We need a radio-controlled car kit with mecanum wheels for school science clubs. Teachers want a car that drives ahead, slides sideways and spins on the spot, so pupils can see how four wheel speeds add up. Pupils from about ten build it themselves. We may do the soldering and the fiddly sub-assemblies here, but in class it's hands and one small screwdriver, and no push should need more than 80 N. Plan on 20,000 kits a year, and aim for 12 dollars a kit leaving the factory, without the handset.

Built up, it has to fit a storage tray of 230 x 190 x 90 mm and weigh no more than 450 g, for postage. Keep 12 mm clear under the frame for mat edges. I'd like 0.3 m/s on a classroom floor at nominal battery voltage, and half an hour of driving per charge. Schools already have our 3.7 V lithium chargers, so run it from that. Our seven-button 2.4 GHz handset exists and stays as it is.

Two more things. It must build together with our older construction sets: their rods are hexagons, 6.2 mm over the flats and 6.8 mm over the blunted corners, and their holes sit 10 mm apart. Leave some spare places for pupils' own additions, and let them clip test leads onto each motor. And expect rough hands: they'll hold a wheel still with the power on, and they'll pick the whole car up by one wheel.

---

## What the classroom does to it

At the 450 g limit the car weighs 0.45 x 9.81 = 4.4 N, or 1.1 N a wheel. The cases that size it are:

- **Hung from one wheel:** 4.4 N at the middle of that wheel, or at the car's centre if a hand keeps the axle level.
- **Wheel held still:** the full torque the drive is allowed to give.
- **Hand assembly:** I take 10 N for pushing in a plug or laying in the battery.

## Four drives in a 230 mm tray

Mecanum wheels need four separately driven axles. The price aim rules out a gearbox of our own, so I buy TT gear motors complete: size 130 motor, 1:48, a shaft on both sides.

| Choice | Taken | Alternative | Why it loses |
|---|---|---|---|
| Motor direction | toward the car's middle, 205 mm long | toward the ends | at the same wheelbase the motor's cap, 53.5 mm from the axle, stands 19.5 past the wheel: 244 mm |
| Reduction | 1:48 | 1:120 | 57 rpm free at 3.7 V is 0.20 m/s |
| Wheel | 68 mm | 48 mm | the same frame would clear the floor by 5.7 mm |
| Frame | perforated beams and posts | one moulded tray | nothing to build, no places for older parts |
| Wheel hub | two halves, closed along the axle | one piece with slanted pin holes | ten slanted cores in each tool |
| Battery | one 14450 cell, 600 mAh | 18650 | 65 mm long, where 49.9 mm is free between the cradle's stem and the rear beam |

## Torque, speed and a held wheel

The motor gives 0.098 N m at 0.85 A, stalled at 6 V. I limit each motor to 0.48 A, so a held wheel gives 0.098 x 0.48 / 0.85 = 0.055 N m. With board and lamp, four held wheels draw 4 x 0.48 + 0.045 = 1.97 A, barely under the cell plug's 2 A and over the fuse's 1.5 A. The limit's tolerance, and what fuse and cell bear for a second, must be worked out, and the limit lowered if need be. The controller switches a motor off after a second of stall.

Running needs an estimated 0.015 N m, so on a full cell there is 3.7 times that in hand. On the floor a wheel slips first, as rollers pass on force only along their axes: 1.1 N x 0.8 x cos 45° x 34 mm = 21 N mm.

Free speed at 3.7 V is 230 x 3.7 / 6 = 142 rpm. The running torque takes a quarter of it, leaving about 106 rpm, or 0.38 m/s.

## A wheel that rolls on ten barrels

Ten rollers stand at 45 degrees, their axes 28.75 mm from the axle. Each is 10.5 mm across at its middle and curved to touch the 68 mm outline. A white acetal core carries a TPE tread and turns on a plain 2 x 27 mm steel toy axle, a cheap bought pin.

Both ends of the pin sit in lobes of the hub. The outer half's seats are 1.96 mm and grip the pins. The inner half's are 2.1 mm and drop over them through funnels. Five screws close the wheel.

Full overlap of the rollers would need 2 x 28.75 x tan 18° / sin 45° = 26.4 mm of tread. The lobes start 11.5 mm from each roller's middle, so the tread is 19.5 mm and the wheel ripples slightly.

## Joints a ten-year-old can push

The older rods fix the hexagon. A hexagonal hole allows only 60 degree steps, which excludes a quarter turn, so the holes have twelve points. They are 6.28 mm over the flats, and only four crush beads grip, 0.12 mm tight. I estimate 35 N in a beam and 20 N in an eye. The worst pushes are a cross beam going onto its two corner posts and a middle post going through two beams, about 70 N each.

An older rod has no beads and would sit 6.28 - 6.2 = 0.08 mm loose. So every beam hole, except those for the posts and the middle shaft, has four beads of its own. They leave 6.28 - 2 x 0.1 = 6.08 mm, which makes the rod 0.12 mm tight too, an estimated 35 N. They stand at 45 degrees, where a kit shaft has its grooves, so a shaft put in square still takes 35 N. Turned by 30 or 60 degrees it meets both sets of beads, about 70 N a beam, so through two such holes it must go in square.

## From wheel to frame

The cross beams lie 24 mm apart, just over and under the 22.5 mm gearbox. A collar snaps round each gearbox, with two pegs in its mounting holes. Its eye sits on a side beam and its stub meets the opposite collar in a coupler.

With the car hung from one wheel:

- **Output shaft at the gearbox face, axle level:** 4.4 N x 44.9 mm = 198 N mm over about 10 mm³, 20 MPa in nylon.
- **Collar stub:** 4.4 N x 50 mm = 220 N mm over about 18 mm³, 12 MPa in ABS.

A yellow adapter joins the flatted shaft to the hub. I estimate 40 N to push it onto the shaft and 55 N for the wheel's last millimetre.

## Battery, board and loose leads

The cell lies on the rear coupler and on a ledge of the cross head, between four side stubs. The top rail traps it. The 35.5 mm receiver board stands on one post with one screw, and its rear edge rests on the rail.

Each motor's end cap carries two bare brass pins, about 6 mm proud, for test leads. The motor's sprung tabs press on their heads. Red and black pairs run in free loops to two-pin plugs. The highest loop sets the 75 mm height.

## Pieces and processes

At 20,000 kits, moulding repays its tools, and ABS suits both push fits and snaps.

| Pieces | Material | Process and what it asks |
|---|---|---|
| Beams, posts, shafts, rail, elbows, eyes | ABS | injection moulding, parted along the ribs, cross holes in line with the pull; side cores for end holes and the rail's socket |
| Collars, couplers, cross head, caps | ABS | injection moulding; side cores for sockets, bore and cap pin holes |
| Hubs, adapters | ABS | injection moulding, pulled along the axle, with draft |
| Roller cores | acetal | injection moulding, side cores meet in the bore |
| Treads | TPE | moulded over the core |
| Terminal pins | brass C260 | cold headed, nickel plated |
| Receiver board | FR4 | etched and drilled |
| Gear motors, cell, plugs, sockets, switch, roller pins, screws | as supplied | bought |

## Building and repairing

We deliver the drives soldered and capped, and the wheels closed. Pupils then:

1. Push both shafts into the right side beam, thread on board post and cradle, and close with the left side beam on the longer shaft.
2. Push on the paired collars and the corner posts.
3. Snap in the drives.
4. Push on the cross beams, the upper rear one with its elbows already in it, then the middle posts.
5. Lay in the cell, press on the rail, screw down the board and plug in.
6. Push on adapters and wheels, so that the top rollers form an X from above.

For repair, wheels pull off, and drives come out once the collar's arms are spread.

## Check against the brief

| Target | Verdict |
|---|---|
| 230 x 190 x 90 mm | met: 205 x 164 x 75 |
| 450 g | to be tested: 4 x 45 wheels + 4 x 31 drives + 45 frame + 18 cell + 12 board = about 380 g |
| Ahead, sideways, spin | to be tested: the wheel layout allows all three, the firmware must mix them |
| 12 mm under the frame | met: 15.7 mm |
| 0.3 m/s | to be tested: 0.38 m/s worked |
| Half an hour | to be tested: 600 mAh / (4 x 130 + 25 mA) = 1.1 h, before the motors' idle losses |
| 3.7 V | met: one lithium-ion cell; the chargers' plug and current are still open |
| Existing handset | to be tested: firmware still to be written |
| Older rods, spare places | spare places met: 32 beaded holes - 3 in use = 29, at the older 10 mm pitch, 11 of them behind the motors and open only from the car's middle; older rods to be tested: 6.2 - 6.08 = 0.12 mm tight in the spare holes, an estimated 35 N; our shafts, 6.4 mm over the beads, in older holes: open, the buyer must give the holes' size |
| Test leads | to be tested: 6 mm of bare pin, but only 0.7 mm from the side beam; if clips foul it, the pins must move |
| One screwdriver | met: one screw in class |
| 80 N push | to be tested: about 70 N; the force to snap in a drive is still to be worked out |
| Wheel held still | to be tested: relies on the current limit and firmware |
| Lifted by one wheel | to be tested: shaft at 20 MPa, stub at 12 MPa, push fits unproven |
| 12 dollars | not costed; bought gear motors, toy-axle pins and beams used twice from one tool serve it; parts, tools and our hand work must be added up before release |

Trade-offs I accept:

- The wheel ripples by an estimated 0.2 mm.
- The board's left side overhangs the rail, so the outermost plug wants a finger underneath.

Still open:

- The leads have no ducts and can snag; the beams need clips for them.
- Crush beads loosen with repeated rebuilding; how many rebuilds they last must be tested, and how many clubs expect is a question for the buyer.

I don't accept six sockets alike, as the cell's plug would fit the wrong ones: the spare socket would limit its current through the lamp's resistor, but a motor socket would feed the board through the bridge's diodes, past the fuse and the switch. So the cell alone has a JST PH plug, for 2 A. The motors and the spare socket have JST ZH, for 1 A, where a motor draws 0.48 A at most. The cell's plug is 4.9 mm long where it enters, and a ZH socket is only 4.5 mm long outside.

The chargers' own plug is still open. If it isn't the cell's present one, the cell's plug and socket must change to a pattern that fits the chargers, carries 2 A and goes into none of the other five sockets. The chargers' current, also unknown, must suit a 600 mAh cell. The model doesn't have that change.

design.py (build123d, millimetres) builds the pieces and their assembly, and ends with product, the parts list, where each made piece names the folder of its shop programs. Its other words: bodies: what moves as one, the first standing still; joins: how the copies of a body hold; joints: a tree, each at 0 in the pose drawn; rolls: how it runs on the floor; cables: drawn only; order: each copy with the way it comes from, and how far; show: about six seconds of the product at work; along: threaded on before the wire is fixed; yearly: how many are made in a year; spec: the ratings, loads, sizes and flows of such a product; drives: what moves each axis. Part 1 of 2:

FILE: design.py
"""Radio-controlled mecanum wheel car of a push-fit construction kit. The board end (front) lies at -x, the left side at -y."""

import functools
import math

from build123d import *


# ---- Layout; heights named _H are measured from the axles
WHEEL_R = 34
AXLE_X = 205 / 2 - WHEEL_R
HUB_FACE = 13.5  # a wheel's half width
WHEEL_Y = 164 / 2 - HUB_FACE
DRIVE_Y = 35.5  # middle of a gearbox
BEAM_X = 58  # cross beams and their posts
BEAM_GAP = 24  # between the upper and the lower cross beam
SIDE_Y = 18.5  # side beams
FRONT_SHAFT_X = -30
CRADLE_H = 8.3  # the four stubs beside the cell
CORNERS = {"front left": (-1, -1), "rear left": (1, -1), "front right": (-1, 1), "rear right": (1, 1)}
WHEEL_SPIN = {"front left": -79, "rear left": 97, "front right": -10, "rear right": -48}

# ---- The kit's system: fluted hexagon shafts in twelve-point holes
PITCH = 10
FLATS = 6.2  # across a shaft's flats, and a beam's thickness
PUSH_PLAY = 0.08  # a hole is this much larger than its shaft: only the beads grip
BEAD_H, BEAD_W, BEAD_AT = 0.1, 0.25, 1.15  # four crush beads make a push fit 0.12 tight: about 35 N in a beam, 20 N in an eye
STAR_CORNER, SHAFT_CORNER = 0.7, 0.3  # the hole's points are rounded, the shaft's edges broken
RIB_TIP = 3.4  # from a shaft's axis
RIB_T = 2.2
FLUTE_W, FLUTE_DEPTH = 1.7, 0.45  # along the flats of the yellow posts
LEAD_IN = 0.6
DRAFT, FIT_DRAFT = 1, 0.55  # on free faces, and on both sides of a long fit
BEAM_W = 10
BEAM_END, BEAM_END_W, BEAM_CORNER = 4.85, 4.4, 1.6  # the blunt end round the last hole
POCKET_W, POCKET_EDGE, POCKET_TIP, POCKET_DEPTH = 3.6, 4, 1.8, 2.5
SMALL_HOLE, SMALL_PITCH = 1.6, 2.5
WIDE_HOLE, WIDE_PITCH = 2, 5
EYE_R = 4.85
CROSS_BEAM_HOLES, CROSS_BEAM_L = 7, 91
SIDE_BEAM_HOLES, SIDE_BEAM_L = 9, 119  # its stubs reach into the corner posts
BEAM_H = (BEAM_GAP + FLATS) / 2
BEAM_TOP = BEAM_GAP / 2 + FLATS
POST_Y = 2 * PITCH
POST_PROUD = 2.8  # posts and elbows stand out of the upper beams
POST_W, POST_HOLE, POST_HOLE_H = 10, 4, 8.2
POST_SUNK, END_HOLE, END_HOLE_DEPTH = 0.4, 1.7, 6
MIDDLE_SHAFT_L, FRONT_SHAFT_L = 49, 20
COUPLER_L, COUPLER_R, COUPLER_SOCKET = 27, 4.85, 8.7
COUPLER_BLOCK_L, COUPLER_BLOCK_W, COUPLER_BOSS_L = 13, 10.4, 12.4
CELL_EYE_T, CELL_EYE_STUB = 5.6, 14.5
CROSS_HEAD_ARM = 11.5
LEDGE_L, LEDGE_W, LEDGE_T = 8, 6, 2  # carries the cell's front end
ELBOW_ARM, ELBOW_FOOT = 16.5, 4
CELL_D, CELL_L = 14.3, 49.3  # 14450 cell with its protection board
CELL_H = COUPLER_R + CELL_D / 2
CELL_X = BEAM_X - BEAM_W / 2 - 0.2 - CELL_L
RAIL_H = CELL_H + CELL_D / 2 + RIB_TIP  # the rail lies on the cell
RAIL_SOCKET_TOP = 2
RAIL_FRONT, RAIL_REAR = -12.5, 70  # its front end carries the board's edge

# ---- Gear motor: a bought TT unit, 1:48, drawn from outside. x toward the nose, z along the output shaft toward the wheel
CASE_NOSE, CASE_BACK, CASE_W, CASE_T = 11.3, -26.3, 22.5, 18.8
CASE_CORNER, CASE_EDGE, CASE_SEAM = 4.5, 0.6, 0.15
NECK_END, NECK_R, NECK_FLAT = -37.3, 11.1, 8.7
LUG_X, LUG_W, LUG_T, LUG_HOLE, LUG_END = 13.9, 5.2, 2.6, 2.4, 16.4
MOUNT_X, MOUNT_Y, MOUNT_HOLE = -20.5, 8.75, 3  # TT mounting holes
CASE_SCREW_X, CASE_SCREW_Y, CASE_SCREW_SEAT = -23.3, 5.3, 6.5
CASE_SCREW_D, CASE_SCREW_L = 2, 12
HOOK_X, HOOK_L, HOOK_W, HOOK_H = -29.8, 3.6, 3.6, 1.8
PEG_X, PEG_D, PEG_H = -11, 4, 2  # TT locating peg
OUTPUT_D, OUTPUT_FLATS, OUTPUT_OUT, OUTPUT_BORE = 5.4, 3.7, 9, 1.9  # TT output shaft
OUTPUT_RING_D, OUTPUT_RING_H, OUTPUT_PLAY = 9, 0.4, 0.15
MOTOR_D, MOTOR_FLATS, MOTOR_L, MOTOR_BELL = 20.1, 15.1, 25, 5  # size 130 motor
MOTOR_REAR_BOSS, MOTOR_REAR_BOSS_H, MOTOR_BUSH, MOTOR_SHAFT, MOTOR_SHAFT_OUT = 9.6, 2, 3.6, 2, 0.9
BELL_KEY_W, BELL_KEY_L, BELL_EAR_W, BELL_EAR_L, BELL_KEY_DEPTH = 3, 3.2, 5, 1, 0.5  # the end bell's keys, in notches of the can
MOTOR_X = CASE_BACK - 0.1
MOTOR_END = MOTOR_X - MOTOR_L
TAB_X, TAB_L, TAB_W, TAB_T, TAB_EYE, TAB_EYE_AT = -50.8, 4, 2, 0.3, 0.7, 8.1  # solder tabs, under the cap
STRAP_T, STRAP_W, STRAP_BEND, STRAP_WEB = 0.8, 10, 0.8, 3.2
STRAP_HOLE, STRAP_WINDOW_L, STRAP_WINDOW_W, STRAP_RING_R = 10, 4, 3.8, 7.8

# ---- The kit's pieces on a gear motor
CAP_L, CAP_WALL, CAP_FLAT, CAP_SQUARE, CAP_BLEND, CAP_EDGE = 8.3, 1.3, 9.6, 9.8, 8, 0.5
CAP_X = MOTOR_END - STRAP_T - CAP_WALL
CAP_BAND = NECK_FLAT + STRAP_T + 0.1 + CAP_WALL
CAP_BEAD_R, CAP_GRIP = 0.5, 0.1  # crush beads on the can's round sides
CAP_NOTCH_W, CAP_NOTCH_L = 1.3, 2  # a lead leaves by each notch, which keeps its bending off the solder
TERMINAL_D, TERMINAL_L, TERMINAL_Y, TERMINAL_X = 2, 7.3, 6.7, -48.2  # bare pins for the kit's clip leads
TERMINAL_HEAD, TERMINAL_HEAD_T, TERMINAL_EDGE, TERMINAL_HOLE = 3, 0.7, 0.3, 1.97  # pressed in from inside the cap
TERMINAL_SEAT = CAP_BAND - CAP_WALL - 0.05
TAB_KNEE, TAB_PRESS = 8.75, 0.25  # a tab's bend stays clear of the pin's head, and its tip springs against it by this much
TAB_OUT = TERMINAL_SEAT - TERMINAL_HEAD_T + TAB_PRESS
COLLAR_FROM, COLLAR_TO, COLLAR_WALL = -26, -17, 1.7
COLLAR_HOOK_L, COLLAR_TIP_R, GUSSET_T = 4, 1.8, 1.3
COLLAR_BARB = 1.3  # reaches past the case's round edge and 0.6 onto its flat
COLLAR_PLAY, COLLAR_GRIP = 0.1, 0.04  # the walls stand clear; ribs and barbs have no draft and press the case all along the clip
COLLAR_RIB_W, COLLAR_RIB_AT = 0.8, 6.5
COLLAR_PEG_D, COLLAR_PEG_L = MOUNT_HOLE - 0.2, 3
COLLAR_STUB = SIDE_Y - COUPLER_L / 2 + COUPLER_SOCKET - 0.3  # inside the coupler
ADAPTER_D, ADAPTER_GAP, ADAPTER_STUB = 8.4, 0.9, 9.5
PILOT_L, PILOT_GRIP = 1, 0.01  # a short hexagon at the stub's root centres the wheel: about 55 N over the last millimetre
ADAPTER_Z = CASE_T / 2 + ADAPTER_GAP
ADAPTER_SOCKET = OUTPUT_OUT - ADAPTER_GAP  # it seats on the shaft's end
ADAPTER_L = WHEEL_Y - HUB_FACE - DRIVE_Y - ADAPTER_Z

# ---- Wheel. z along the axle, the hub's face at +z
ROLLERS, ROLLER_ANGLE = 10, 45
ROLLER_AT = 28.75
TREAD_L, TREAD_EDGE = 19.5, 0.4
CORE_L, CORE_D, CORE_WAIST, CORE_BORE = 22.5, 7.8, 6, 2.45
CORE_NOSE_D, CORE_NOSE = 4, 0.3  # takes the roller's thrust on a small radius
ROLLER_PIN_D, ROLLER_PIN_L, ROLLER_PIN_END_PLAY = 2, 27, 0.15  # a plain toy axle, cut within 0.1
SEAT_TIGHT, SEAT_FREE = 1.96, 2.1  # the outer hub's seats grip the pins and hold them in place while the inner hub goes on
FUNNEL_TOP, FUNNEL_FLARE = 7.8, 0.55  # lead-in of each seat
LOBE_FACE = CORE_L / 2 + 0.25  # along the roller
LOBE_FOOT = 5
LOBE_OUTLINE = [(26.6, 2.8), (31.2, 6.8), (30.8, 10.6), (27.4, 13.6)]  # radial, tangential: valley, crest, shoulder
NOTCH_TOP, NOTCH_MID = 5.6, 7.4  # room beside a roller, at its end and its middle
FACET_IN, FACET_VALLEY, FACET_RIDGE, FACET_KEEL = (20.8, 10.8), (27.2, 9.1), (20.2, 18.2), (27.5, 14.4, 8.3)
CREST_R, CREST_END, CREST_BEVEL = 2.4, 14, 25  # the crest is bevelled from CREST_END on
CREST_VALLEY = [(-1.6, -3.5), (-1.9, -7.3)]  # from the roller's axis: radial, toward the wheel's middle
DRUM_R, DRUM_WALL = 22.8, 1.9
HUB_SCREWS, HUB_SCREW_AT, HUB_SCREW_D, HUB_SCREW_L, HUB_SCREW_SEAT = 5, 18, 2.2, 13, 6.8
HUB_BOSS_D, HUB_SPIGOT_D, HUB_SPIGOT, HUB_CUP_D = 5.6, 4.4, 1.2, 7.2
WEB_T = 2
LATTICE_IN, LATTICE_OUT, LATTICE_Z, LATTICE_COUNT, LATTICE_ROWS, LATTICE_DEPTH = 13.2, 20.8, 10.8, 36, 5, 0.7
DISH = [(13, 11.2), (12.1, 11.2), (11.9, 10.2), (10.8, 10.2), (10.6, 9.4), (9.6, 9.4), (9.4, 8.6)]  # steps down to the centre
CENTRE_HOLE, STUD_HOLES, STUD_HOLE_AT, STUD_HOLE_D = 5.4, 6, 6, 1.7
SPOKE_Z, SPOKE_W, WINDOW_IN, WINDOW_OUT, RECESS_R = 9.5, 7.8, 8.8, 20.2, 21.4
CENTRE_BOSS_D, CENTRE_BOSS_L = 11, 10

# ---- Receiver board, from its centre
BOARD_SIDE, BOARD_T = 35.5, 1.6
BOARD_H = RAIL_H + RIB_TIP
BOARD_SCREW = (-6.5, 14)
BOARD_HOLES, BOARD_HOLE = [BOARD_SCREW, (4.6, 14.8), (-9.6, -13.5)], 2.4
BOARD_POST_Y = SIDE_Y - FLATS
BOARD_AT = (FRONT_SHAFT_X - BOARD_SCREW[0], BOARD_POST_Y - BOARD_SCREW[1], WHEEL_R + BOARD_H)
SOCKET_X = 14
SOCKETS = {"M1": (SOCKET_X, -14.6), "M2": (SOCKET_X, -9), "M3": (SOCKET_X, -3.4), "M4": (SOCKET_X, 3.6), "BAT": (SOCKET_X, 9.4), "AUX": (-13.6, 6.6)}
# Length, width, pitch and how far the pins stand off the housing's middle: JST PH for the cell alone, JST ZH for the rest, so that the cell's plug fits no other socket
SOCKET_SIZE = {name: (5.9, 4.5, 2, 0.55) if name == "BAT" else (4.5, 3.5, 1.5, 0.25) for name in SOCKETS}
SOCKET_T, SOCKET_WALL, SOCKET_FLOOR, SOCKET_PIN, SOCKET_HOLE, PLUG_TOP = 6, 0.5, 1.4, 0.5, 0.75, 8
TAIL = 0.8  # clipped leads under the board
SWITCH_AT = (12.8, 14.9)
SWITCH_L, SWITCH_W, SWITCH_T, SWITCH_LEVER, SWITCH_TRAVEL, SWITCH_PITCH, SWITCH_HOLE = 8.5, 3.7, 3.5, 3, 2, 2.5, 0.9
AERIAL_AT, AERIAL_HOLE = (-14, 1.8), 0.9
LEAD_D, LEAD_BEND = 1.1, 5

FLIP = Rot(180, 0, 0)
BASE = (Align.CENTER, Align.CENTER, Align.MIN)
TOP = (Align.CENTER, Align.CENTER, Align.MAX)


def polar(r, angle):
    return r * math.cos(math.radians(angle)), r * math.sin(math.radians(angle))


def slope(angle):
    return math.tan(math.radians(angle))


def cored(d, depth):
    """The room of a core pin: d across at z = 0, narrowing with its draft down to that depth."""
    with BuildPart() as pin:
        Cone(d / 2 - depth * slope(FIT_DRAFT), d / 2, depth, align=TOP)
    return pin.part


# ======== The kit's system


def hexagon(inset=0):
    with BuildSketch() as outline:
        RegularPolygon((FLATS + PUSH_PLAY) / 2 - inset, 6, major_radius=False)
        fillet(outline.vertices(), STAR_CORNER)
    return outline.sketch


def star(inset=0):
    """The twelve-point hole."""
    with BuildSketch() as hole:
        for turn in (0, 30):
            add(hexagon(inset), rotation=turn)
    return hole.sketch


def shaft_section(fluted=False):
    """A hexagon with four grooves: ribs along x, flats with two crush beads each toward y."""
    corner, top, edge = FLATS / math.sqrt(3), FLATS / 2, FLATS / 2 * slope(30)
    groove = [(edge + 0.35, RIB_T / 2 + 0.25), (edge + 0.3, top - 0.3 / slope(30))] if fluted else [(edge + 0.1, RIB_T / 2)]
    quarter = [(RIB_TIP, (corner - RIB_TIP) / slope(30)), (corner - RIB_T / 2 * slope(30), RIB_T / 2), *groove]
    quarter += [(edge + fluted * SHAFT_CORNER / 2, top - SHAFT_CORNER), (edge - SHAFT_CORNER, top)]
    quarter += [(BEAD_AT + BEAD_W / 2, top), (BEAD_AT, top + BEAD_H), (BEAD_AT - BEAD_W / 2, top)]
    half = quarter + [(FLUTE_W / 2, top), (0, top - FLUTE_DEPTH), (-FLUTE_W / 2, top)] * fluted + [(-x, y) for x, y in quarter[::-1]]
    with BuildSketch() as section:
        Polygon(*half, *[(-x, -y) for x, y in half], align=None)
    return section.sketch


def shaft(start, end, tips=(False, True), fluted=False):
    """A length of kit shaft along x, flats toward z, with a lead-in at each free tip."""
    rows = [(start, 0.85), (start + LEAD_IN, 1)] if tips[0] else [(start, 1)]
    rows += [(end - LEAD_IN, 1), (end, 0.85)] if tips[1] else [(end, 1)]
    with BuildPart() as length:
        loft([Plane.YZ.offset(x) * shaft_section(fluted).face().scale(size) for x, size in rows], ruled=True)
    return length.part


def row(first, last, pitch=SMALL_PITCH):
    """Places along x, from first toward last."""
    step = math.copysign(pitch, last - first)
    return [(first + k * step, 0) for k in range(int(abs(last - first) / pitch + 1e-6) + 1)]


def eye(thickness, shoulder=True):
    """A ring round a star hole along z, with a square shoulder toward +x."""
    with BuildPart() as ring:
        with BuildSketch():
            Circle(EYE_R)
            if shoulder:
                Polygon((0, -RIB_TIP - 0.5), (EYE_R + 0.05, -RIB_TIP - 0.2), (EYE_R + 0.05, RIB_TIP + 0.2), (0, RIB_TIP + 0.5), align=None)
        extrude(amount=thickness / 2, both=True, taper=DRAFT)
        extrude(star(), amount=thickness, both=True, mode=Mode.SUBTRACT)
    return ring.part


def beam(holes, length, hole_d, hole_pitch, spare, web_holes=False):
    """A perforated beam along x with a shaft stub at each end. The spare holes, counted from its middle, have crush beads for the older sets' plain rods."""
    bead = ((FLATS + PUSH_PLAY) / 2 - BEAD_H) / math.cos(math.radians(15))  # the beads' tips, on the star's inner corners
    last = (holes - 1) * PITCH / 2
    end = [(last + BEAM_CORNER, -BEAM_W / 2), (last + BEAM_END, -BEAM_END_W / 2), (last + BEAM_END, BEAM_END_W / 2), (last + BEAM_CORNER, BEAM_W / 2)]
    stub_holes = row(length / 2 - 3.2, last + BEAM_END, hole_pitch)
    with BuildPart() as part:
        with BuildSketch():
            Polygon(*end, *[(-x, -y) for x, y in end], align=None)
        extrude(amount=FLATS / 2, both=True, taper=DRAFT)
        with PolarLocations(0, 2):
            add(shaft(last + BEAM_END - 1.1, length / 2))
        with BuildSketch():
            with GridLocations(PITCH, 0, holes, 1):
                add(star())
            with Locations(*[(side * k * PITCH, 0) for k in spare for side in (1, -1)]), PolarLocations(0, 4, 45):  # in the grooves of a kit shaft
                Polygon((bead, 0), (bead + 0.3, -0.3), (bead + 0.3, 0.3), align=None, mode=Mode.SUBTRACT)
            with Locations(*stub_holes, *[(-x, y) for x, y in stub_holes]):
                Circle(hole_d / 2)
            if web_holes:
                with GridLocations(PITCH, 0, holes - 1, 1):
                    Circle(0.7)
        extrude(amount=FLATS, both=True, mode=Mode.SUBTRACT)
        for face in (Plane.XY.offset(FLATS / 2), Plane.XY.reverse().offset(FLATS / 2)):
            with BuildSketch(face):  # pockets that keep the walls even
                with GridLocations(PITCH, 0, holes - 1, 1), PolarLocations(0, 2):
                    Polygon((-POCKET_W / 2, POCKET_EDGE), (0, POCKET_TIP), (POCKET_W / 2, POCKET_EDGE), align=None)
            extrude(amount=-POCKET_DEPTH, taper=2 * DRAFT, mode=Mode.SUBTRACT)
    return part.part


def make_front_beam():
    return beam(CROSS_BEAM_HOLES, CROSS_BEAM_L, WIDE_HOLE, WIDE_PITCH, (1, 3))


def make_rear_beam():
    return beam(CROSS_BEAM_HOLES, CROSS_BEAM_L, SMALL_HOLE, SMALL_PITCH, (1, 3), web_holes=True)


def make_side_beam():
    return beam(SIDE_BEAM_HOLES, SIDE_BEAM_L, SMALL_HOLE, SMALL_PITCH, (1, 2, 3, 4))


def make_corner_post():
    """Stands along x between two cross beams; its eye takes a side beam's stub."""
    inset, half = SIDE_Y - POST_Y, BEAM_GAP / 2
    with BuildPart() as post:
        with BuildSketch():
            Rectangle(BEAM_GAP, POST_W - 1)
            with Locations((0, inset)):
                RegularPolygon(POST_W / 2 + 0.4, 8, major_radius=False, rotation=22.5)
        extrude(amount=FLATS / 2, both=True, taper=DRAFT)
        add(shaft(half - 1, BEAM_TOP + POST_PROUD, fluted=True))
        add(shaft(-BEAM_TOP, 1 - half, (True, False), fluted=True))
        with BuildSketch():
            with Locations((0, inset)):
                add(star())
            with GridLocations(2 * POST_HOLE_H, 0, 2, 1):
                Circle(POST_HOLE / 2)
            with Locations(*row(half + 1.5, BEAM_TOP - 1), *row(-half - 1.5, 1.5 - BEAM_TOP)):
                Circle(SMALL_HOLE / 2)
        extrude(amount=FLATS, both=True, mode=Mode.SUBTRACT)
    return post.part


def make_middle_post():
    top = BEAM_TOP - POST_SUNK
    with BuildPart() as post:
        add(shaft(-BEAM_TOP, top, (True, True), fluted=True))
        with Locations(*row(2.5 - BEAM_TOP, top - END_HOLE_DEPTH - 1.5)):
            Hole(SMALL_HOLE / 2)
        with BuildSketch(Plane.YZ.offset(top)):
            Circle(END_HOLE / 2)
        extrude(amount=-END_HOLE_DEPTH, mode=Mode.SUBTRACT)
    return post.part


def plain_shaft(length):
    with BuildPart() as rod:
        add(shaft(-length / 2, length / 2, (True, True)))
        with GridLocations(SMALL_PITCH, 0, int((length - 4) / SMALL_PITCH) + 1, 1):
            Hole(SMALL_HOLE / 2)
    return rod.part


def make_middle_shaft():
    return plain_shaft(MIDDLE_SHAFT_L)


def make_front_shaft():
    return plain_shaft(FRONT_SHAFT_L)


def make_coupler():
    """A sleeve along x that joins the stubs of two motor collars, with a cross hole along z."""
    with BuildPart() as coupler:
        Cylinder(COUPLER_R - 0.1, COUPLER_L, rotation=(0, 90, 0))
        with BuildSketch():
            RectangleRounded(COUPLER_BLOCK_L, 2 * COUPLER_R, 1)
        extrude(amount=COUPLER_BLOCK_W / 2, both=True, taper=0.6)
        with BuildSketch(Plane.XY.offset(COUPLER_BLOCK_W / 2)), Locations((0, 0)):
            Circle(COUPLER_R - 0.1)
        boss = extrude(amount=(COUPLER_BOSS_L - COUPLER_BLOCK_W) / 2, taper=5)
        mirror(boss, Plane.XY)
        extrude(star(), amount=COUPLER_BOSS_L / 2, both=True, taper=-FIT_DRAFT, mode=Mode.SUBTRACT)
        for end in (Plane.YZ, Plane.YZ.reverse()):
            extrude(end.offset(COUPLER_L / 2) * star(), amount=-COUPLER_SOCKET, mode=Mode.SUBTRACT)
    return coupler.part


def make_cross_head():
    """Sits on the middle cross shaft (along y here); its arms carry the cell eyes and its stem (along x) the top rail."""
    half = PITCH - CELL_EYE_T / 2
    with BuildPart() as head:
        Cylinder(EYE_R, 2 * half, rotation=(90, 0, 0))
        add(shaft(EYE_R - 1, RAIL_H + RAIL_SOCKET_TOP))
        with Locations(Location((CRADLE_H, 0), 90)):
            add(shaft(-CROSS_HEAD_ARM, CROSS_HEAD_ARM, (True, True)))
        with BuildSketch():
            with Locations((CRADLE_H / 2 + 1, 0)):
                Rectangle(CRADLE_H, 2 * half - 0.2)
        extrude(amount=RIB_T / 2 + 0.2, both=True, taper=DRAFT)
        with BuildSketch(), Locations((COUPLER_R + CELL_X * slope(FIT_DRAFT), 0)):  # ledge, level with the rear coupler's top
            Rectangle(LEDGE_T, LEDGE_W, align=(Align.MAX, Align.CENTER))
        extrude(amount=LEDGE_L, taper=FIT_DRAFT)
        with Locations(*row(CRADLE_H, RAIL_H), *[(CRADLE_H, y) for y, _ in row(-7.5, 7.5, WIDE_PITCH)]):
            Hole(SMALL_HOLE / 2)
        extrude(Plane.XZ * star(), amount=PITCH, both=True, mode=Mode.SUBTRACT)
    return head.part


def make_cell_eye():
    with BuildPart() as part:
        add(eye(CELL_EYE_T))
        add(shaft(EYE_R - 0.1, CELL_EYE_STUB))
        with Locations(*row(CELL_EYE_STUB - 2, EYE_R + 1)):
            Hole(SMALL_HOLE / 2)
    return part.part


def make_cell_elbow():
    """Its stem (along y) stands in the rear beam, its arm lies beside the cell."""
    with BuildPart() as elbow:
        add(shaft(-ELBOW_ARM, 0, (True, False)))
        add(shaft(-ELBOW_FOOT, BEAM_TOP + POST_PROUD - CRADLE_H, (True, True)), rotation=(0, 0, 90))
        with Locations(*row(2 - ELBOW_ARM, -3), *[(0, y) for y, _ in row(0, BEAM_TOP - CRADLE_H)]):
            Hole(SMALL_HOLE / 2)
    return elbow.part


def make_top_rail():
    with BuildPart() as rail:
        with BuildSketch():
            Rectangle(2 * EYE_R + 1, FLATS + 0.1)
        extrude(amount=EYE_R, both=True, taper=0.6)
        Cylinder(EYE_R, 2 * FLATS, rotation=(90, 0, 0), mode=Mode.INTERSECT)  # eye
        add(shaft(EYE_R - 1.2, RAIL_REAR))
        add(shaft(RAIL_FRONT, 1.2 - EYE_R, (True, False)))
        with Locations(*row(RAIL_REAR - 2, EYE_R + 1), *row(RAIL_FRONT + 2, -EYE_R - 1)):
            Hole(SMALL_HOLE / 2)
        extrude(Plane.XZ.offset(-RAIL_SOCKET_TOP) * star(), amount=FLATS, mode=Mode.SUBTRACT)
    return rail.part


def make_board_post():
    """An eye with a stem (along x) whose end takes the board's screw; it stands under the board."""
    with BuildPart() as post:
        add(eye(FLATS))
        add(shaft(EYE_R - 0.1, BOARD_H))
        with Locations(*row(EYE_R + 2, BOARD_H - END_HOLE_DEPTH - 1.5)):
            Hole(SMALL_HOLE / 2)
        with BuildSketch(Plane.YZ.offset(BOARD_H)):
            Circle(END_HOLE / 2)
        extrude(amount=-END_HOLE_DEPTH, mode=Mode.SUBTRACT)
    return post.part


def make_motor_collar():
    """A clip round the gearbox, open toward +x; z runs along the gearbox from its mounting holes."""
    inside, half, reach = CASE_T / 2 + COLLAR_PLAY, CASE_W / 2 + COLLAR_PLAY, SIDE_Y - DRIVE_Y
    back, top, tip = -inside - COLLAR_WALL, half + COLLAR_WALL, inside + COLLAR_HOOK_L
    barb, proud = half - COLLAR_BARB, COLLAR_PLAY + COLLAR_GRIP
    low, high = COLLAR_FROM - MOUNT_X, COLLAR_TO - MOUNT_X
    arm = [(back, top), (tip, top), (tip, top - 1.5), (inside + 1, barb), (inside, barb), (inside, half), (-inside, half)]
    with BuildPart() as collar:
        with BuildSketch(mode=Mode.PRIVATE) as clip:
            Polygon(*[(x, -y) for x, y in arm], *arm[::-1], align=None)
            fillet(clip.vertices().group_by(Axis.X)[0], 0.9)
        extrude(clip.sketch, amount=high, dir=(0, 0, 1), taper=0.6)
        extrude(clip.sketch, amount=-low, dir=(0, 0, -1), taper=0.6)
        with BuildSketch(Plane.XZ) as plan:  # the arms' tips are rounded
            Polygon((back - 1, low), (tip - 0.1, low), (tip - 0.1, high), (back - 1, high), align=None)
            fillet(plan.vertices().group_by(Axis.X)[-1], COLLAR_TIP_R)
        extrude(amount=top + 1, both=True, mode=Mode.INTERSECT)
        with BuildSketch(Plane.XY.offset(low)):  # crush ribs on the back wall and the arms, and the barbs' lands
            for side in (1, -1):
                with Locations(Location((proud - inside, side * COLLAR_RIB_AT), -90), *[Location((x, side * (half - proud)), 90 + 90 * side) for x in (COLLAR_RIB_AT, -COLLAR_RIB_AT)]):
                    Polygon((0, 0), (-COLLAR_RIB_W / 2, -2 * proud), (COLLAR_RIB_W / 2, -2 * proud), align=None)
                with Locations((inside, side * (half - COLLAR_BARB / 2 + 0.15))):
                    Rectangle(2 * proud, COLLAR_BARB + 0.1)
        extrude(amount=high - low)
        with BuildSketch():
            Polygon((back + 0.3, top - 0.5), (reach + 1, EYE_R - 0.6), (reach + 1, 0.6 - EYE_R), (back + 0.3, 0.5 - top), align=None)
        extrude(amount=GUSSET_T / 2, both=True, taper=DRAFT)
        with BuildSketch():
            with Locations(((back + reach) / 2 + 0.3, 0)):
                Rectangle(back - reach, 2 * RIB_TIP)
        extrude(amount=FLATS / 2, both=True, taper=DRAFT)
        with Locations(Location((reach, 0), 180)):
            add(eye(FLATS))
            add(shaft(EYE_R - 0.1, COLLAR_STUB))
            with Locations(*row(EYE_R + 1.5, EYE_R + 7)):
                Hole(SMALL_HOLE / 2)
        extrude(Pos(reach, 0) * star(), amount=FLATS, both=True, mode=Mode.SUBTRACT)
        with BuildSketch(Plane.YZ.offset(-inside - 0.1)):  # pegs in the gearbox's mounting holes take its torque
            with GridLocations(2 * MOUNT_Y, 0, 2, 1):
                Circle(COLLAR_PEG_D / 2)
        extrude(amount=COLLAR_PEG_L - LEAD_IN)
        extrude(collar.faces(Select.LAST).sort_by(Axis.X)[-2:], amount=LEAD_IN, taper=20)
    return collar.part


# ======== Gear motor


def motor_section(diameter, flats):
    """A circle with two flats toward y."""
    with BuildSketch() as section:
        Circle(diameter / 2)
        Rectangle(diameter + 1, flats, mode=Mode.INTERSECT)
    return section.sketch


def case_outline(inset=0):
    with BuildSketch() as outline:
        with Locations(((CASE_NOSE + CASE_BACK) / 2, 0)):
            Rectangle(CASE_NOSE - CASE_BACK - 2 * inset, CASE_W - 2 * inset)
        fillet(outline.vertices().group_by(Axis.X)[-1], CASE_CORNER - inset)
        fillet(outline.vertices().group_by(Axis.X)[0], 1)
    return outline.sketch


CASE_SCREWS = [(CASE_SCREW_X, side * CASE_SCREW_Y) for side in (1, -1)]


def make_gear_case():
    """Both shells of the TT unit, with their seam at z = 0."""
    with BuildPart() as case:
        extrude(case_outline(), amount=CASE_T / 2, both=True)
        fillet(case.edges().group_by(Axis.Z)[0] + case.edges().group_by(Axis.Z)[-1], CASE_EDGE)
        extrude(Plane.YZ.offset(CASE_BACK + 1) * motor_section(2 * NECK_R, 2 * NECK_FLAT), amount=NECK_END - CASE_BACK - 1)
        with BuildSketch():  # seam
            Rectangle(3 * -NECK_END, 2 * CASE_W)
            add(case_outline(CASE_SEAM), mode=Mode.SUBTRACT)
            with Locations((NECK_END, 0)):
                Rectangle(-2 * NECK_END, 2 * (NECK_R - CASE_SEAM), mode=Mode.SUBTRACT)
        extrude(amount=CASE_SEAM / 2, both=True, mode=Mode.SUBTRACT)
        with BuildSketch() as lug:
            with Locations((LUG_END - 3, 0)):
                Rectangle(6, LUG_W)
            fillet(lug.vertices().group_by(Axis.X)[-1], 1)
            with Locations((LUG_X, 0)):
                Circle(LUG_HOLE / 2, mode=Mode.SUBTRACT)
        extrude(amount=LUG_T / 2, both=True)
        with BuildSketch(Plane.XZ):  # hook for the strap
            Polygon((HOOK_X, NECK_FLAT), (HOOK_X, NECK_FLAT + HOOK_H), (HOOK_X - 1.4, NECK_FLAT + HOOK_H), (HOOK_X - HOOK_L, NECK_FLAT + 0.4), (HOOK_X - HOOK_L, NECK_FLAT), align=None)
            mirror(about=Plane.XZ)
        extrude(amount=HOOK_W / 2, both=True)
        extrude(Plane.YZ.offset(MOTOR_X) * motor_section(MOTOR_D, MOTOR_FLATS), amount=-MOTOR_L, mode=Mode.SUBTRACT)
        with Locations((0, 0, CASE_T / 2)):
            Cylinder(OUTPUT_RING_D / 2, OUTPUT_RING_H, align=BASE)
            with Locations((PEG_X, 0)):
                Cylinder(PEG_D / 2, PEG_H, align=BASE)
            with Locations(*CASE_SCREWS):
                CounterBoreHole(CASE_SCREW_D / 2, CASE_SCREW_D, CASE_T / 2 - CASE_SCREW_SEAT, CASE_T / 2 - CASE_SCREW_SEAT + CASE_SCREW_L + 1)
        Hole((OUTPUT_D + OUTPUT_PLAY) / 2)
        with Locations((MOUNT_X, MOUNT_Y), (MOUNT_X, -MOUNT_Y)):
            Hole(MOUNT_HOLE / 2)
    return case.part


def make_output_shaft():
    end = CASE_T / 2 + OUTPUT_OUT
    with BuildPart() as part:
        extrude(motor_section(OUTPUT_D, OUTPUT_FLATS), amount=end, both=True)
        chamfer(part.edges().group_by(Axis.Z)[0] + part.edges().group_by(Axis.Z)[-1], 0.3)
        Cylinder(OUTPUT_D / 2, CASE_T + 2 * OUTPUT_RING_H)  # round in its bearings
        with Locations((0, 0, end), FLIP * Pos(0, 0, end)):
            Hole(OUTPUT_BORE / 2, OUTPUT_OUT)
    return part.part


def make_motor_tab():
    """One of the motor's two terminals, drawn free. It stands up toward -y with an eye for the lead, then runs along z as a spring that rises to its tip."""
    foot = MOTOR_FLATS / 2 - 1
    with BuildPart() as tab:
        with BuildSketch(Plane.YZ):
            Polygon((-foot, 0), (-foot, TAB_T), (TAB_T - TAB_KNEE, TAB_T), (TAB_T - TAB_OUT, TAB_L), (-TAB_OUT, TAB_L), (-TAB_KNEE, TAB_T), (TAB_T - TAB_KNEE, 0), align=None)
        extrude(amount=TAB_W / 2, both=True)
        with Locations((0, -TAB_EYE_AT, TAB_T / 2)):
            Cylinder(TAB_EYE / 2, 2 * TAB_T, mode=Mode.SUBTRACT)
    return tab.part


def make_motor():
    """Size 130 can, from its front face at z = 0 backward; the solder tabs lie toward -y."""
    bell = MOTOR_BELL - MOTOR_L
    with BuildPart() as motor:
        extrude(motor_section(MOTOR_D, MOTOR_FLATS), amount=-MOTOR_L)
        chamfer(motor.edges().group_by(Axis.Z)[0], 0.4)
        with Locations((0, 0, -MOTOR_L)):
            Cylinder(MOTOR_REAR_BOSS / 2, MOTOR_REAR_BOSS_H, align=TOP)
        with Locations((0, 0, -MOTOR_L - MOTOR_REAR_BOSS_H)):  # rear bush and the rotor's tip
            Cylinder(MOTOR_BUSH / 2, 0.3, align=BASE, mode=Mode.SUBTRACT)
            Cylinder(MOTOR_SHAFT / 2, 2 * MOTOR_SHAFT_OUT)
        fillet(motor.edges().group_by(Axis.Z)[0], 0.4)
        with Locations((0, 0, bell + BELL_KEY_L)), PolarLocations(MOTOR_D / 2, 2):
            Box(2 * BELL_KEY_DEPTH, BELL_KEY_W, BELL_KEY_L, align=TOP, mode=Mode.SUBTRACT)
            Box(2 * BELL_KEY_DEPTH, BELL_EAR_W, BELL_EAR_L, align=TOP, mode=Mode.SUBTRACT)
        with Locations((0, 0, TAB_X - MOTOR_X)), GridLocations(2 * TERMINAL_Y, 0, 2, 1):  # the tabs' feet in the end bell
            add(make_motor_tab(), mode=Mode.SUBTRACT)
    return motor.part


def strap_form(wall, width):
    """The strap's U, that far outside of its inner face."""
    with BuildPart() as form:
        with Locations((0, 0, -wall)):
            Box(2 * (NECK_FLAT + wall), width, HOOK_X + STRAP_WEB - MOTOR_END + wall, align=BASE)
        fillet(form.edges().group_by(Axis.Z)[0].filter_by(Axis.Y), STRAP_BEND + wall)
    return form.part


def make_motor_strap():
    """The unit's clear U that holds the motor in its cradle; z = 0 lies on the motor's end."""
    with BuildPart() as strap:
        add(strap_form(STRAP_T, STRAP_W))
        add(strap_form(0, 2 * MOTOR_D), mode=Mode.SUBTRACT)
        Cylinder(STRAP_RING_R, STRAP_T, align=TOP)
        Hole(STRAP_HOLE / 2)
        with Locations((0, 0, HOOK_X - MOTOR_END)):
            Box(CASE_W, STRAP_WINDOW_W, STRAP_WINDOW_L, align=TOP, mode=Mode.SUBTRACT)
    return strap.part


def cap_room():
    """The inside of the end cap: the motor's end, a channel for the strap and room for the solder tabs."""
    with BuildPart() as room:
        with BuildSketch(Plane.XY.offset(CAP_L)):
            add(motor_section(MOTOR_D + 0.12, MOTOR_FLATS + 0.9))  # the draft closes it onto the can
            Rectangle(STRAP_W + 0.4, 2 * (CAP_BAND - CAP_WALL))
            Rectangle(2 * (CAP_SQUARE - CAP_WALL), CAP_BAND - CAP_WALL, align=(Align.CENTER, Align.MAX))
        extrude(amount=CAP_WALL - CAP_L, taper=FIT_DRAFT)
    return room.part


def lead_notches():
    """Two notches in the edge of the cap's closed end, in line with the solder tabs."""
    with BuildPart() as notches:
        with BuildSketch(), Locations((0, CAP_NOTCH_W / 2 - TAB_EYE_AT)), GridLocations(2 * TERMINAL_Y, 0, 2, 1):
            Rectangle(CAP_NOTCH_W, CAP_BAND / 2, align=(Align.CENTER, Align.MAX))
        extrude(amount=CAP_NOTCH_L, taper=DRAFT)
    return notches.part


def terminal_holes():
    """On the cap's square side."""
    with BuildSketch(Plane.XZ.offset(CAP_BAND)) as holes:
        with Locations((0, TERMINAL_X - CAP_X)), GridLocations(2 * TERMINAL_Y, 0, 2, 1):
            Circle(TERMINAL_HOLE / 2)
    return holes.sketch


def make_end_cap():
    """Closed at z = 0; the terminal pins and the leads leave toward -y."""
    with BuildPart() as cap:
        with BuildSketch(Plane.XY.offset(CAP_L)) as outline:
            add(motor_section(MOTOR_D + 2 * CAP_WALL - 0.2, 2 * CAP_FLAT))
            Rectangle(STRAP_W + 2 * CAP_WALL, 2 * CAP_BAND)
            Rectangle(2 * CAP_SQUARE, CAP_BAND, align=(Align.CENTER, Align.MAX))
            fillet(outline.vertices().group_by(Axis.Y)[1], CAP_BLEND)
        extrude(amount=-CAP_L, taper=0.6)
        fillet(cap.edges().group_by(Axis.Z)[0], CAP_EDGE)
        add(cap_room(), mode=Mode.SUBTRACT)
        Hole(STRAP_HOLE / 2)
        add(lead_notches(), mode=Mode.SUBTRACT)
        extrude(terminal_holes(), amount=-2 * CAP_WALL, mode=Mode.SUBTRACT)
        with Locations((0, 0, CAP_WALL)), PolarLocations(MOTOR_D / 2 + CAP_BEAD_R - CAP_GRIP, 2):
            Cone(CAP_BEAD_R + 0.02, CAP_BEAD_R - 0.04, CAP_L - CAP_WALL - 1, align=BASE)
    return cap.part


def make_terminal_pin():
    """Its head bears on z = 0, inside the cap."""
    with BuildPart() as pin:
        Cylinder(TERMINAL_D / 2, TERMINAL_L, align=BASE)
        Cylinder(TERMINAL_HEAD / 2, TERMINAL_HEAD_T, align=TOP)
        chamfer(pin.edges().group_by(Axis.Z)[0] + pin.edges().group_by(Axis.Z)[-1], TERMINAL_EDGE)
    return pin.part


def make_wheel_adapter():
    """A socket for the TT output shaft, with a kit stub for the hub."""
    gripped = ADAPTER_STUB - LEAD_IN
    with BuildPart() as adapter:
        Cone(ADAPTER_D / 2, ADAPTER_D / 2 - ADAPTER_L * slope(DRAFT), ADAPTER_L, align=BASE)
        chamfer(adapter.edges().group_by(Axis.Z)[0], 0.3)
        rows = [(0, 1), (gripped, 1 - gripped * slope(FIT_DRAFT) / (FLATS / 2)), (ADAPTER_STUB, 0.85)]  # it narrows as the hub's hole does
        loft([Plane.XY.offset(ADAPTER_L + z) * shaft_section().face().scale(size) for z, size in rows], ruled=True)
        pilot = [(0, 0), (PILOT_L, PILOT_L * slope(FIT_DRAFT)), (PILOT_L + LEAD_IN, 0.3)]
        loft([Plane.XY.offset(ADAPTER_L + z) * hexagon(inset - PILOT_GRIP / 2) for z, inset in pilot], ruled=True)
        extrude(Plane.XY.offset(ADAPTER_SOCKET) * motor_section(OUTPUT_D + PUSH_PLAY, OUTPUT_FLATS + PUSH_PLAY), amount=-ADAPTER_SOCKET, taper=-FIT_DRAFT, mode=Mode.SUBTRACT)
        with BuildSketch():  # two crush beads on each flat, without draft: about 40 N to push home
            with PolarLocations(0, 2), Locations((0, (OUTPUT_FLATS + PUSH_PLAY) / 2)), GridLocations(2 * BEAD_AT, 0, 2, 1):
                Polygon((0, -BEAD_H), (BEAD_W, BEAD_H), (-BEAD_W, BEAD_H), align=None)
        extrude(amount=ADAPTER_SOCKET)
        extrude(motor_section(OUTPUT_D + 0.8, OUTPUT_FLATS + 0.8), amount=LEAD_IN, taper=40, mode=Mode.SUBTRACT)  # lead-in
        with Locations((0, 0, ADAPTER_L + ADAPTER_STUB)):
            add(cored(OUTPUT_BORE, ADAPTER_STUB + 2 * ADAPTER_GAP), mode=Mode.SUBTRACT)
    return adapter.part


# ======== Wheel


def make_roller_core():
    with BuildPart() as core:
        with BuildSketch(Plane.XZ) as section:
            flange = CORE_L / 2 - CORE_NOSE
            half = [(0, CORE_L / 2), (CORE_NOSE_D / 2, CORE_L / 2), (CORE_NOSE_D / 2, flange), (CORE_D / 2, flange), (CORE_D / 2, TREAD_L / 2 - 0.4), (CORE_WAIST / 2, TREAD_L / 2 - 1.4)]
            Polygon(*[(r, -z) for r, z in half], *half[::-1], align=None)
            fillet([v for v in section.vertices().group_by(Axis.X)[-1] if abs(v.Y) > TREAD_L / 2], 0.8)
        revolve(axis=Axis.Z)
        with Locations((0, 0, CORE_L / 2), FLIP * Pos(0, 0, CORE_L / 2)):
            add(cored(CORE_BORE, CORE_L / 2), mode=Mode.SUBTRACT)
    return core.part


def tread_radius(s):
    """At s from its middle a roller just touches the wheel's round outline."""
    return WHEEL_R - math.hypot(ROLLER_AT, s * math.sin(math.radians(ROLLER_ANGLE)))


def tread_barrel():
    end = TREAD_L / 2
    with BuildPart() as barrel:
        with BuildSketch(Plane.XZ):
            with BuildLine():
                ThreePointArc(*[(tread_radius(s), s) for s in (-end, 0, end)])
                Polyline((tread_radius(end), end), (0, end), (0, -end), (tread_radius(end), -end))
            make_face()
        revolve(axis=Axis.Z)
        fillet(barrel.edges().group_by(Axis.Z)[0] + barrel.edges().group_by(Axis.Z)[-1], TREAD_EDGE)
    return barrel.part


def make_roller_tread():
    with BuildPart() as tread:
        add(tread_barrel())
        add(make_roller_core(), mode=Mode.SUBTRACT)
        Hole(CORE_WAIST / 2 - 0.5)
    return tread.part


def on_roller(s, w):
    """Tangential and axial place of a point s along the first roller and w beside it."""
    along, up = polar(1, 90 - ROLLER_ANGLE)
    return s * along - w * up, s * up + w * along


def across_roller(s):
    """Square to the first roller, s along it: x radial, y toward the wheel's middle."""
    return Plane(Location((ROLLER_AT, 0, 0), (-ROLLER_ANGLE, 0, 0))).offset(s)


def pin_seat(width):
    """The round-ended slot in the first lobe that takes the pin's end along the axle, through a funnel, and traps it."""
    r, end = width / 2, ROLLER_PIN_L / 2 + ROLLER_PIN_END_PLAY
    far = on_roller(end, -r)[0]
    with BuildPart() as seat:
        with BuildSketch(across_roller(LOBE_FACE - 1)), Locations((0, 2)):
            SlotCenterToCenter(4, width, rotation=90)
        extrude(amount=end - LOBE_FACE + 1)
        split(bisect_by=Plane((0, far, FUNNEL_TOP), z_dir=(0, -1, -slope(DRAFT))))
        for z, flare in ((FUNNEL_TOP, 0), (LOBE_FOOT, FUNNEL_FLARE)):
            with BuildSketch(Plane.XY.offset(z)), Locations((ROLLER_AT, far + flare)):
                Rectangle(width + 2 * flare, 4, align=(Align.CENTER, Align.MAX))
        loft(ruled=True)
    return seat.part


def roller_notch(seat_width, reach=WHEEL_R + 2):
    """Room for the first roller under the rim: the lobe's face, the side wall and the pin's seat."""
    with BuildPart() as notch:
        with BuildSketch(Plane.YZ.offset(DRUM_R - 5)):
            Polygon(on_roller(LOBE_FACE, -NOTCH_MID), on_roller(LOBE_FACE, NOTCH_TOP), on_roller(-1, NOTCH_MID), align=None)
        extrude(amount=reach - DRUM_R + 5)
        add(pin_seat(seat_width))
    return notch.part


def lobe_facets():
    """The V that is cut out of the hub's face behind the first lobe."""
    inner = Vector(*FACET_IN, HUB_FACE)
    edges = [Vector(*FACET_VALLEY, HUB_FACE), Vector(FACET_KEEL), Vector(*FACET_RIDGE, HUB_FACE)]
    with BuildPart() as wedge:
        loft([Face(Wire.make_polygon([inner + (p - inner) * 2.5 for p in edges])), Vertex(*inner)], ruled=True)
    return wedge.part


def lobe_crest():
    """What is taken off the first lobe to round it about the roller's axis, down to the valley, and to blunt its back."""
    with BuildPart() as cut:
        for s, r in ((LOBE_FACE - 1, CREST_R), (CREST_END, CREST_R), (CREST_END + 4, CREST_R - 4 * slope(CREST_BEVEL))):
            with BuildSketch(across_roller(s)):
                with BuildLine():
                    ThreePointArc(*[polar(r, -turn) for turn in (0, 35, 65)])
                    Polyline(polar(r, -65), *CREST_VALLEY, (2 * CREST_R, CREST_VALLEY[1][1]), (2 * CREST_R, NOTCH_TOP), (r, NOTCH_TOP), (r, 0))
                make_face()
        loft(ruled=True)
    return cut.part


def rim(seat_width):
    """The drum and its ten lobes, for a right-hand wheel."""
    with BuildPart() as part:
        with BuildSketch(Plane.XY.offset(LOBE_FOOT)):
            with BuildLine():
                for k in range(ROLLERS):
                    points = [Vector(p).rotate(Axis.Z, k * 360 / ROLLERS) for p in LOBE_OUTLINE]
                    Line(*points[:2])
                    ThreePointArc(*points[1:])
                    Line(points[-1], points[0].rotate(Axis.Z, 360 / ROLLERS))
            make_face()
        extrude(amount=HUB_FACE - LOBE_FOOT, taper=2 * DRAFT)
        with PolarLocations(0, ROLLERS):
            add(lobe_crest(), mode=Mode.SUBTRACT)
            add(lobe_facets(), mode=Mode.SUBTRACT)
            add(roller_notch(seat_width), mode=Mode.SUBTRACT)
        Cone(DRUM_R - 0.2, DRUM_R, HUB_FACE - 1.5, align=BASE)
    return part.part


def lattice_pocket(k):
    """One diamond of the wire-spoke lattice, in row k."""
    step = (LATTICE_OUT - LATTICE_IN) / (LATTICE_ROWS + 1)
    r, turn = LATTICE_IN + (k + 1) * step, 180 / LATTICE_COUNT
    corners = [polar(r - 0.78 * step, k * turn), polar(r, (k - 0.78) * turn), polar(r + 0.78 * step, k * turn), polar(r, (k + 0.78) * turn)]
    with BuildPart() as pocket:
        loft([Face(Wire.make_polygon([(*p, LATTICE_Z) for p in corners])), Vertex(*polar(r, k * turn), LATTICE_Z - LATTICE_DEPTH)], ruled=True)
    return pocket.part


def outer_hub_room():
    """The hollow of an outer hub, as a half section."""
    centre = DISH[-1][1] - WEB_T
    return [(0, 0), (DRUM_R - DRUM_WALL, 0), (DRUM_R - DRUM_WALL - 0.2, LATTICE_Z - WEB_T), (LATTICE_IN, LATTICE_Z - WEB_T), (DISH[-1][0] + 1, centre), (0, centre)]


@functools.cache
def outer_hub():
    with BuildPart() as hub:
        add(rim(SEAT_TIGHT))
        with BuildSketch(Plane.XZ):
            Polygon(*outer_hub_room(), align=None)
            Polygon((0, DISH[-1][1]), *DISH[::-1], (LATTICE_IN, LATTICE_Z), (LATTICE_OUT, LATTICE_Z), (LATTICE_OUT + 1.5, HUB_FACE), (0, HUB_FACE), align=None)
        revolve(axis=Axis.Z, mode=Mode.SUBTRACT)
        with BuildSketch():  # screw bosses, tied to the drum
            with PolarLocations(HUB_SCREW_AT + 0.5, HUB_SCREWS):
                SlotCenterToCenter(1, HUB_BOSS_D)
        extrude(amount=LATTICE_Z - WEB_T + 0.1, taper=-0.6)
        with PolarLocations(HUB_SCREW_AT, HUB_SCREWS):
            Cone(HUB_SPIGOT_D / 2 - 0.1, HUB_SPIGOT_D / 2, HUB_SPIGOT, align=TOP)
            with Locations((0, 0, -HUB_SPIGOT)):
                add(FLIP * cored(0.82 * HUB_SCREW_D, LATTICE_Z - WEB_T + HUB_SPIGOT), mode=Mode.SUBTRACT)
        Hole(CENTRE_HOLE / 2)
        with Locations((0, 0, DISH[-1][1])):
            with PolarLocations(STUD_HOLE_AT, STUD_HOLES):
                Cylinder(STUD_HOLE_D / 2, 1.1, align=TOP, mode=Mode.SUBTRACT)
            with PolarLocations(STUD_HOLE_AT - 1.2, STUD_HOLES, 180 / STUD_HOLES):
                Cone(0.7, 0.5, 0.5, align=BASE)
        with PolarLocations(0, LATTICE_COUNT):
            add([lattice_pocket(k) for k in range(LATTICE_ROWS)], mode=Mode.SUBTRACT)
    return hub.part


@functools.cache
def inner_hub():
    under = SPOKE_Z - WEB_T
    with BuildPart() as hub:
        add(rim(SEAT_FREE))
        with BuildSketch(Plane.XZ):
            Polygon((0, 0), (DRUM_R - DRUM_WALL, 0), (DRUM_R - DRUM_WALL - 0.2, under), (0, under), align=None)
            Polygon((0, SPOKE_Z), (RECESS_R - 0.7, SPOKE_Z), (RECESS_R, HUB_FACE), (0, HUB_FACE), align=None)
        revolve(axis=Axis.Z, mode=Mode.SUBTRACT)
        with BuildSketch(Plane.XY.offset(SPOKE_Z)) as windows:
            Circle(WINDOW_OUT)
            Circle(WINDOW_IN, mode=Mode.SUBTRACT)
            with PolarLocations(DRUM_R / 2, HUB_SCREWS):
                Trapezoid(SPOKE_W + 1, DRUM_R, 84, rotation=90, mode=Mode.SUBTRACT)
            fillet(windows.vertices(), 0.8)
        extrude(amount=-WEB_T, mode=Mode.SUBTRACT)
        with BuildSketch(Plane.XY.offset(under)):
            Circle(CENTRE_BOSS_D / 2)
        extrude(amount=HUB_FACE - under, taper=DRAFT)
        with BuildSketch(Plane.XY.offset(under)):
            Circle(CENTRE_BOSS_D / 2)
        extrude(amount=HUB_FACE - CENTRE_BOSS_L - under, taper=DRAFT)
        loft([Plane.XY.offset(HUB_FACE - depth) * star(depth * slope(FIT_DRAFT)) for depth in (0, CENTRE_BOSS_L)], ruled=True, mode=Mode.SUBTRACT)
        with PolarLocations(HUB_SCREW_AT, HUB_SCREWS):
            Cone(HUB_CUP_D / 2 - 0.1, HUB_CUP_D / 2, under, align=BASE)
            Cylinder(HUB_SPIGOT_D / 2 + 0.1, HUB_SPIGOT + 0.2, align=BASE, mode=Mode.SUBTRACT)
            add(FLIP * cored(HUB_SCREW_D + 0.4, HUB_SCREW_SEAT), mode=Mode.SUBTRACT)
            with Locations((0, 0, SPOKE_Z)):
                add(cored(2 * HUB_SCREW_D + 0.2, SPOKE_Z - HUB_SCREW_SEAT), mode=Mode.SUBTRACT)
    return hub.part


def make_outer_hub_rh():
    return outer_hub()


def make_outer_hub_lh():
    return mirror(outer_hub(), Plane.XZ)


def make_inner_hub_rh():
    return inner_hub()


def make_inner_hub_lh():
    return mirror(inner_hub(), Plane.XZ)


# ======== Electrics and standard parts


def make_receiver_board():
    with BuildPart() as board:
        Box(BOARD_SIDE, BOARD_SIDE, BOARD_T, align=BASE)
        with Locations(*BOARD_HOLES):
            Hole(BOARD_HOLE / 2)
        for name, at in SOCKETS.items():
            _, _, pitch, pins = SOCKET_SIZE[name]
            with Locations(at), Locations((0, pins)), GridLocations(pitch, 0, 2, 1):
                Hole(SOCKET_HOLE / 2)
        with Locations(SWITCH_AT), GridLocations(SWITCH_PITCH, 0, 3, 1):
            Hole(SWITCH_HOLE / 2)
        with Locations(AERIAL_AT):
            Hole(AERIAL_HOLE / 2)
    return board.part


def header(length, width, pitch, pins):
    """JST top-entry header, two ways; z = 0 lies on the board."""
    with BuildPart() as socket:
        Box(length, width, SOCKET_T, align=BASE)
        with Locations((0, 0, SOCKET_FLOOR)):
            Box(length - 2 * SOCKET_WALL, width - 2 * SOCKET_WALL, SOCKET_T, align=BASE, mode=Mode.SUBTRACT)
            with Locations((0, width / 2, 0.6)):
                Box(1.1, 2, SOCKET_T, align=BASE, mode=Mode.SUBTRACT)  # key slot
        with Locations((0, pins, -BOARD_T - TAIL)), GridLocations(pitch, 0, 2, 1):
            Box(SOCKET_PIN, SOCKET_PIN, TAIL + BOARD_T + SOCKET_T - 1, align=BASE)
    return socket.part


def housing(length, width, pitch, pins):
    """JST housing with two crimp contacts, as it sits in a socket of that size."""
    with BuildPart() as plug:
        with Locations((0, 0, SOCKET_FLOOR)):
            Box(length - 2 * SOCKET_WALL + 0.04, width - 2 * SOCKET_WALL + 0.04, PLUG_TOP - SOCKET_FLOOR, align=BASE)
            with Locations((0, width / 2 - SOCKET_WALL, 1)):
                Box(0.9, 2 * SOCKET_WALL, PLUG_TOP - SOCKET_FLOOR - 1, align=BASE)  # key
            with Locations((0, pins)), GridLocations(pitch, 0, 2, 1):
                Box(SOCKET_PIN, SOCKET_PIN, 3.8, align=BASE, mode=Mode.SUBTRACT)
        with Locations((0, 0, PLUG_TOP)):
            Box(length - 0.1, width - 0.6, 1, align=TOP)
            with Locations((0, pins)), GridLocations(pitch, 0, 2, 1):
                Box(1.4, 1.6, 2, align=TOP, mode=Mode.SUBTRACT)
    return plug.part


def make_cell_socket():
    return header(*SOCKET_SIZE["BAT"])


def make_cell_plug():
    return housing(*SOCKET_SIZE["BAT"])


def make_socket():
    return header(*SOCKET_SIZE["AUX"])


def make_plug():
    return housing(*SOCKET_SIZE["AUX"])


def make_switch_body():
    with BuildPart() as body:
        Box(SWITCH_L - 0.4, SWITCH_W - 0.4, SWITCH_T, align=BASE)
        with Locations((0, 0, SWITCH_T)):
            Box(SWITCH_L, SWITCH_W, SWITCH_T - 0.8, align=TOP)
            Box(2 + SWITCH_TRAVEL + 0.2, 1.7, 1, align=TOP, mode=Mode.SUBTRACT)
        with GridLocations(SWITCH_PITCH, 0, 3, 1):
            Box(0.6, 0.3, BOARD_T + TAIL, align=TOP)
    return body.part


def make_switch_lever():
    with BuildPart() as lever:
        with Locations((SWITCH_TRAVEL / 2, 0, SWITCH_T - 0.95)):
            Box(2, 1.5, SWITCH_LEVER + 0.95, align=BASE)
    return lever.part


def make_cell():
    with BuildPart() as cell:
        Cylinder(CELL_D / 2, CELL_L, align=BASE)
        fillet(cell.edges().filter_by(GeomType.CIRCLE), 1)
    return cell.part


def make_roller_pin():
    with BuildPart() as pin:
        Cylinder(ROLLER_PIN_D / 2, ROLLER_PIN_L, align=BASE)
        chamfer(pin.edges().filter_by(GeomType.CIRCLE), 0.2)
    return pin.part


def tapping_screw(d, length):
    """Cross-recessed pan head; the head bears on z = 0."""
    head, high = 0.95 * d, 0.83 * d
    with BuildPart() as screw:
        with BuildSketch(Plane.XZ):
            with BuildLine():
                Polyline((0.65 * head, high), (0, high), (0, -length), (0.1 * d, -length), (d / 2, 0.8 * d - length), (d / 2, 0), (head, 0), (head, high / 2))
                RadiusArc((head, high / 2), (0.65 * head, high), -high * 0.7)
            make_face()
        revolve(axis=Axis.Z)
        with Locations((0, 0, high)), PolarLocations(0, 2, angular_range=180):
            Box(1.1 * d, 0.25 * d, 0.5 * d, align=TOP, mode=Mode.SUBTRACT)
    return screw.part


def make_case_screw():
    return tapping_screw(CASE_SCREW_D, CASE_SCREW_L)


def make_hub_screw():
    return tapping_screw(HUB_SCREW_D, HUB_SCREW_L)


def make_board_screw():
    return tapping_screw(HUB_SCREW_D, 6.5)


# ======== Places


def place(x, y, h, x_dir=(1, 0, 0), z_dir=(0, 0, 1)):
    return Location(Plane((x, y, WHEEL_R + h), x_dir, z_dir))


def drive_at(corner):
    sx, sy = CORNERS[corner]
    return place(sx * AXLE_X, sy * DRIVE_Y, 0, (sx, 0, 0), (0, sy, 0))


def hand_of(corner):
    return math.prod(CORNERS[corner])


def wheel_at(corner):
    return drive_at(corner) * Location((0, 0, WHEEL_Y - DRIVE_Y), WHEEL_SPIN[corner])


def roller_at(corner, k):
    return wheel_at(corner) * Rot(0, 0, k * 360 / ROLLERS) * Location((ROLLER_AT, 0, 0), (-hand_of(corner) * ROLLER_ANGLE, 0, 0))


def along_motor(corner, x, turn=0):
    """On the motor's axis: z toward the nose, y toward the wheel."""
    return drive_at(corner) * Location(Plane((x, 0, 0), (0, 1, 0), (1, 0, 0))) * Rot(0, 0, turn)


def on_board(x, y):
    return Pos(BOARD_AT) * Pos(x, y, BOARD_T)


ROLLER_PLACES = [roller_at(corner, k) for corner in CORNERS for k in range(ROLLERS)]

if __name__ == "__main__":
    front_beam, rear_beam, side_beam = make_front_beam(), make_rear_beam(), make_side_beam()
    corner_post, middle_post = make_corner_post(), make_middle_post()
    collar, coupler, cell_eye, cell_elbow = make_motor_collar(), make_coupler(), make_cell_eye(), make_cell_elbow()
    case, motor, tab, strap, output = make_gear_case(), make_motor(), make_motor_tab(), make_motor_strap(), make_output_shaft()
    cap, terminal, adapter = make_end_cap(), make_terminal_pin(), make_wheel_adapter()
    outer_rh, outer_lh, inner_rh, inner_lh = make_outer_hub_rh(), make_outer_hub_lh(), make_inner_hub_rh(), make_inner_hub_lh()
    core, tread, roller_pin = make_roller_core(), make_roller_tread(), make_roller_pin()
    case_screw, hub_screw, socket, plug = make_case_screw(), make_hub_screw(), make_socket(), make_plug()
    assembly = Compound(children=[
        *[place(-BEAM_X, 0, h, (0, 1, 0)) * front_beam for h in (BEAM_H, -BEAM_H)],  # Front beam
        *[place(BEAM_X, 0, h, (0, 1, 0)) * rear_beam for h in (BEAM_H, -BEAM_H)],  # Rear beam
        *[place(0, y, 0, z_dir=(0, 1, 0)) * side_beam for y in (-SIDE_Y, SIDE_Y)],  # Side beam
        *[place(sx * BEAM_X, sy * POST_Y, 0, (0, 0, 1), (-sy, 0, 0)) * corner_post for sx, sy in CORNERS.values()],  # Corner post
        *[place(x, 0, 0, (0, 0, 1), (0, 1, 0)) * middle_post for x in (-BEAM_X, BEAM_X)],  # Middle post
        place(0, 0, 0, (0, 1, 0)) * make_middle_shaft(),  # Middle shaft-1
        place(FRONT_SHAFT_X, SIDE_Y + FLATS / 2 + LEAD_IN - FRONT_SHAFT_L / 2, 0, (0, 1, 0), (1, 0, 0)) * make_front_shaft(),  # Front shaft-1
        *[along_motor(corner, MOUNT_X, 90) * collar for corner in CORNERS],  # Motor collar
        *[place(sx * (AXLE_X + MOUNT_X), 0, 0, (0, 1, 0), (1, 0, 0)) * coupler for sx in (-1, 1)],  # Coupler
        place(0, 0, 0, (0, 0, 1), (1, 0, 0)) * make_cross_head(),  # Cross head-1
        *[place(0, y, CRADLE_H, z_dir=(0, 1, 0)) * cell_eye for y in (-PITCH, PITCH)],  # Cell eye
        *[place(BEAM_X, y, CRADLE_H, z_dir=(0, -1, 0)) * cell_elbow for y in (-PITCH, PITCH)],  # Cell elbow
        place(0, 0, RAIL_H, z_dir=(0, -1, 0)) * make_top_rail(),  # Top rail-1
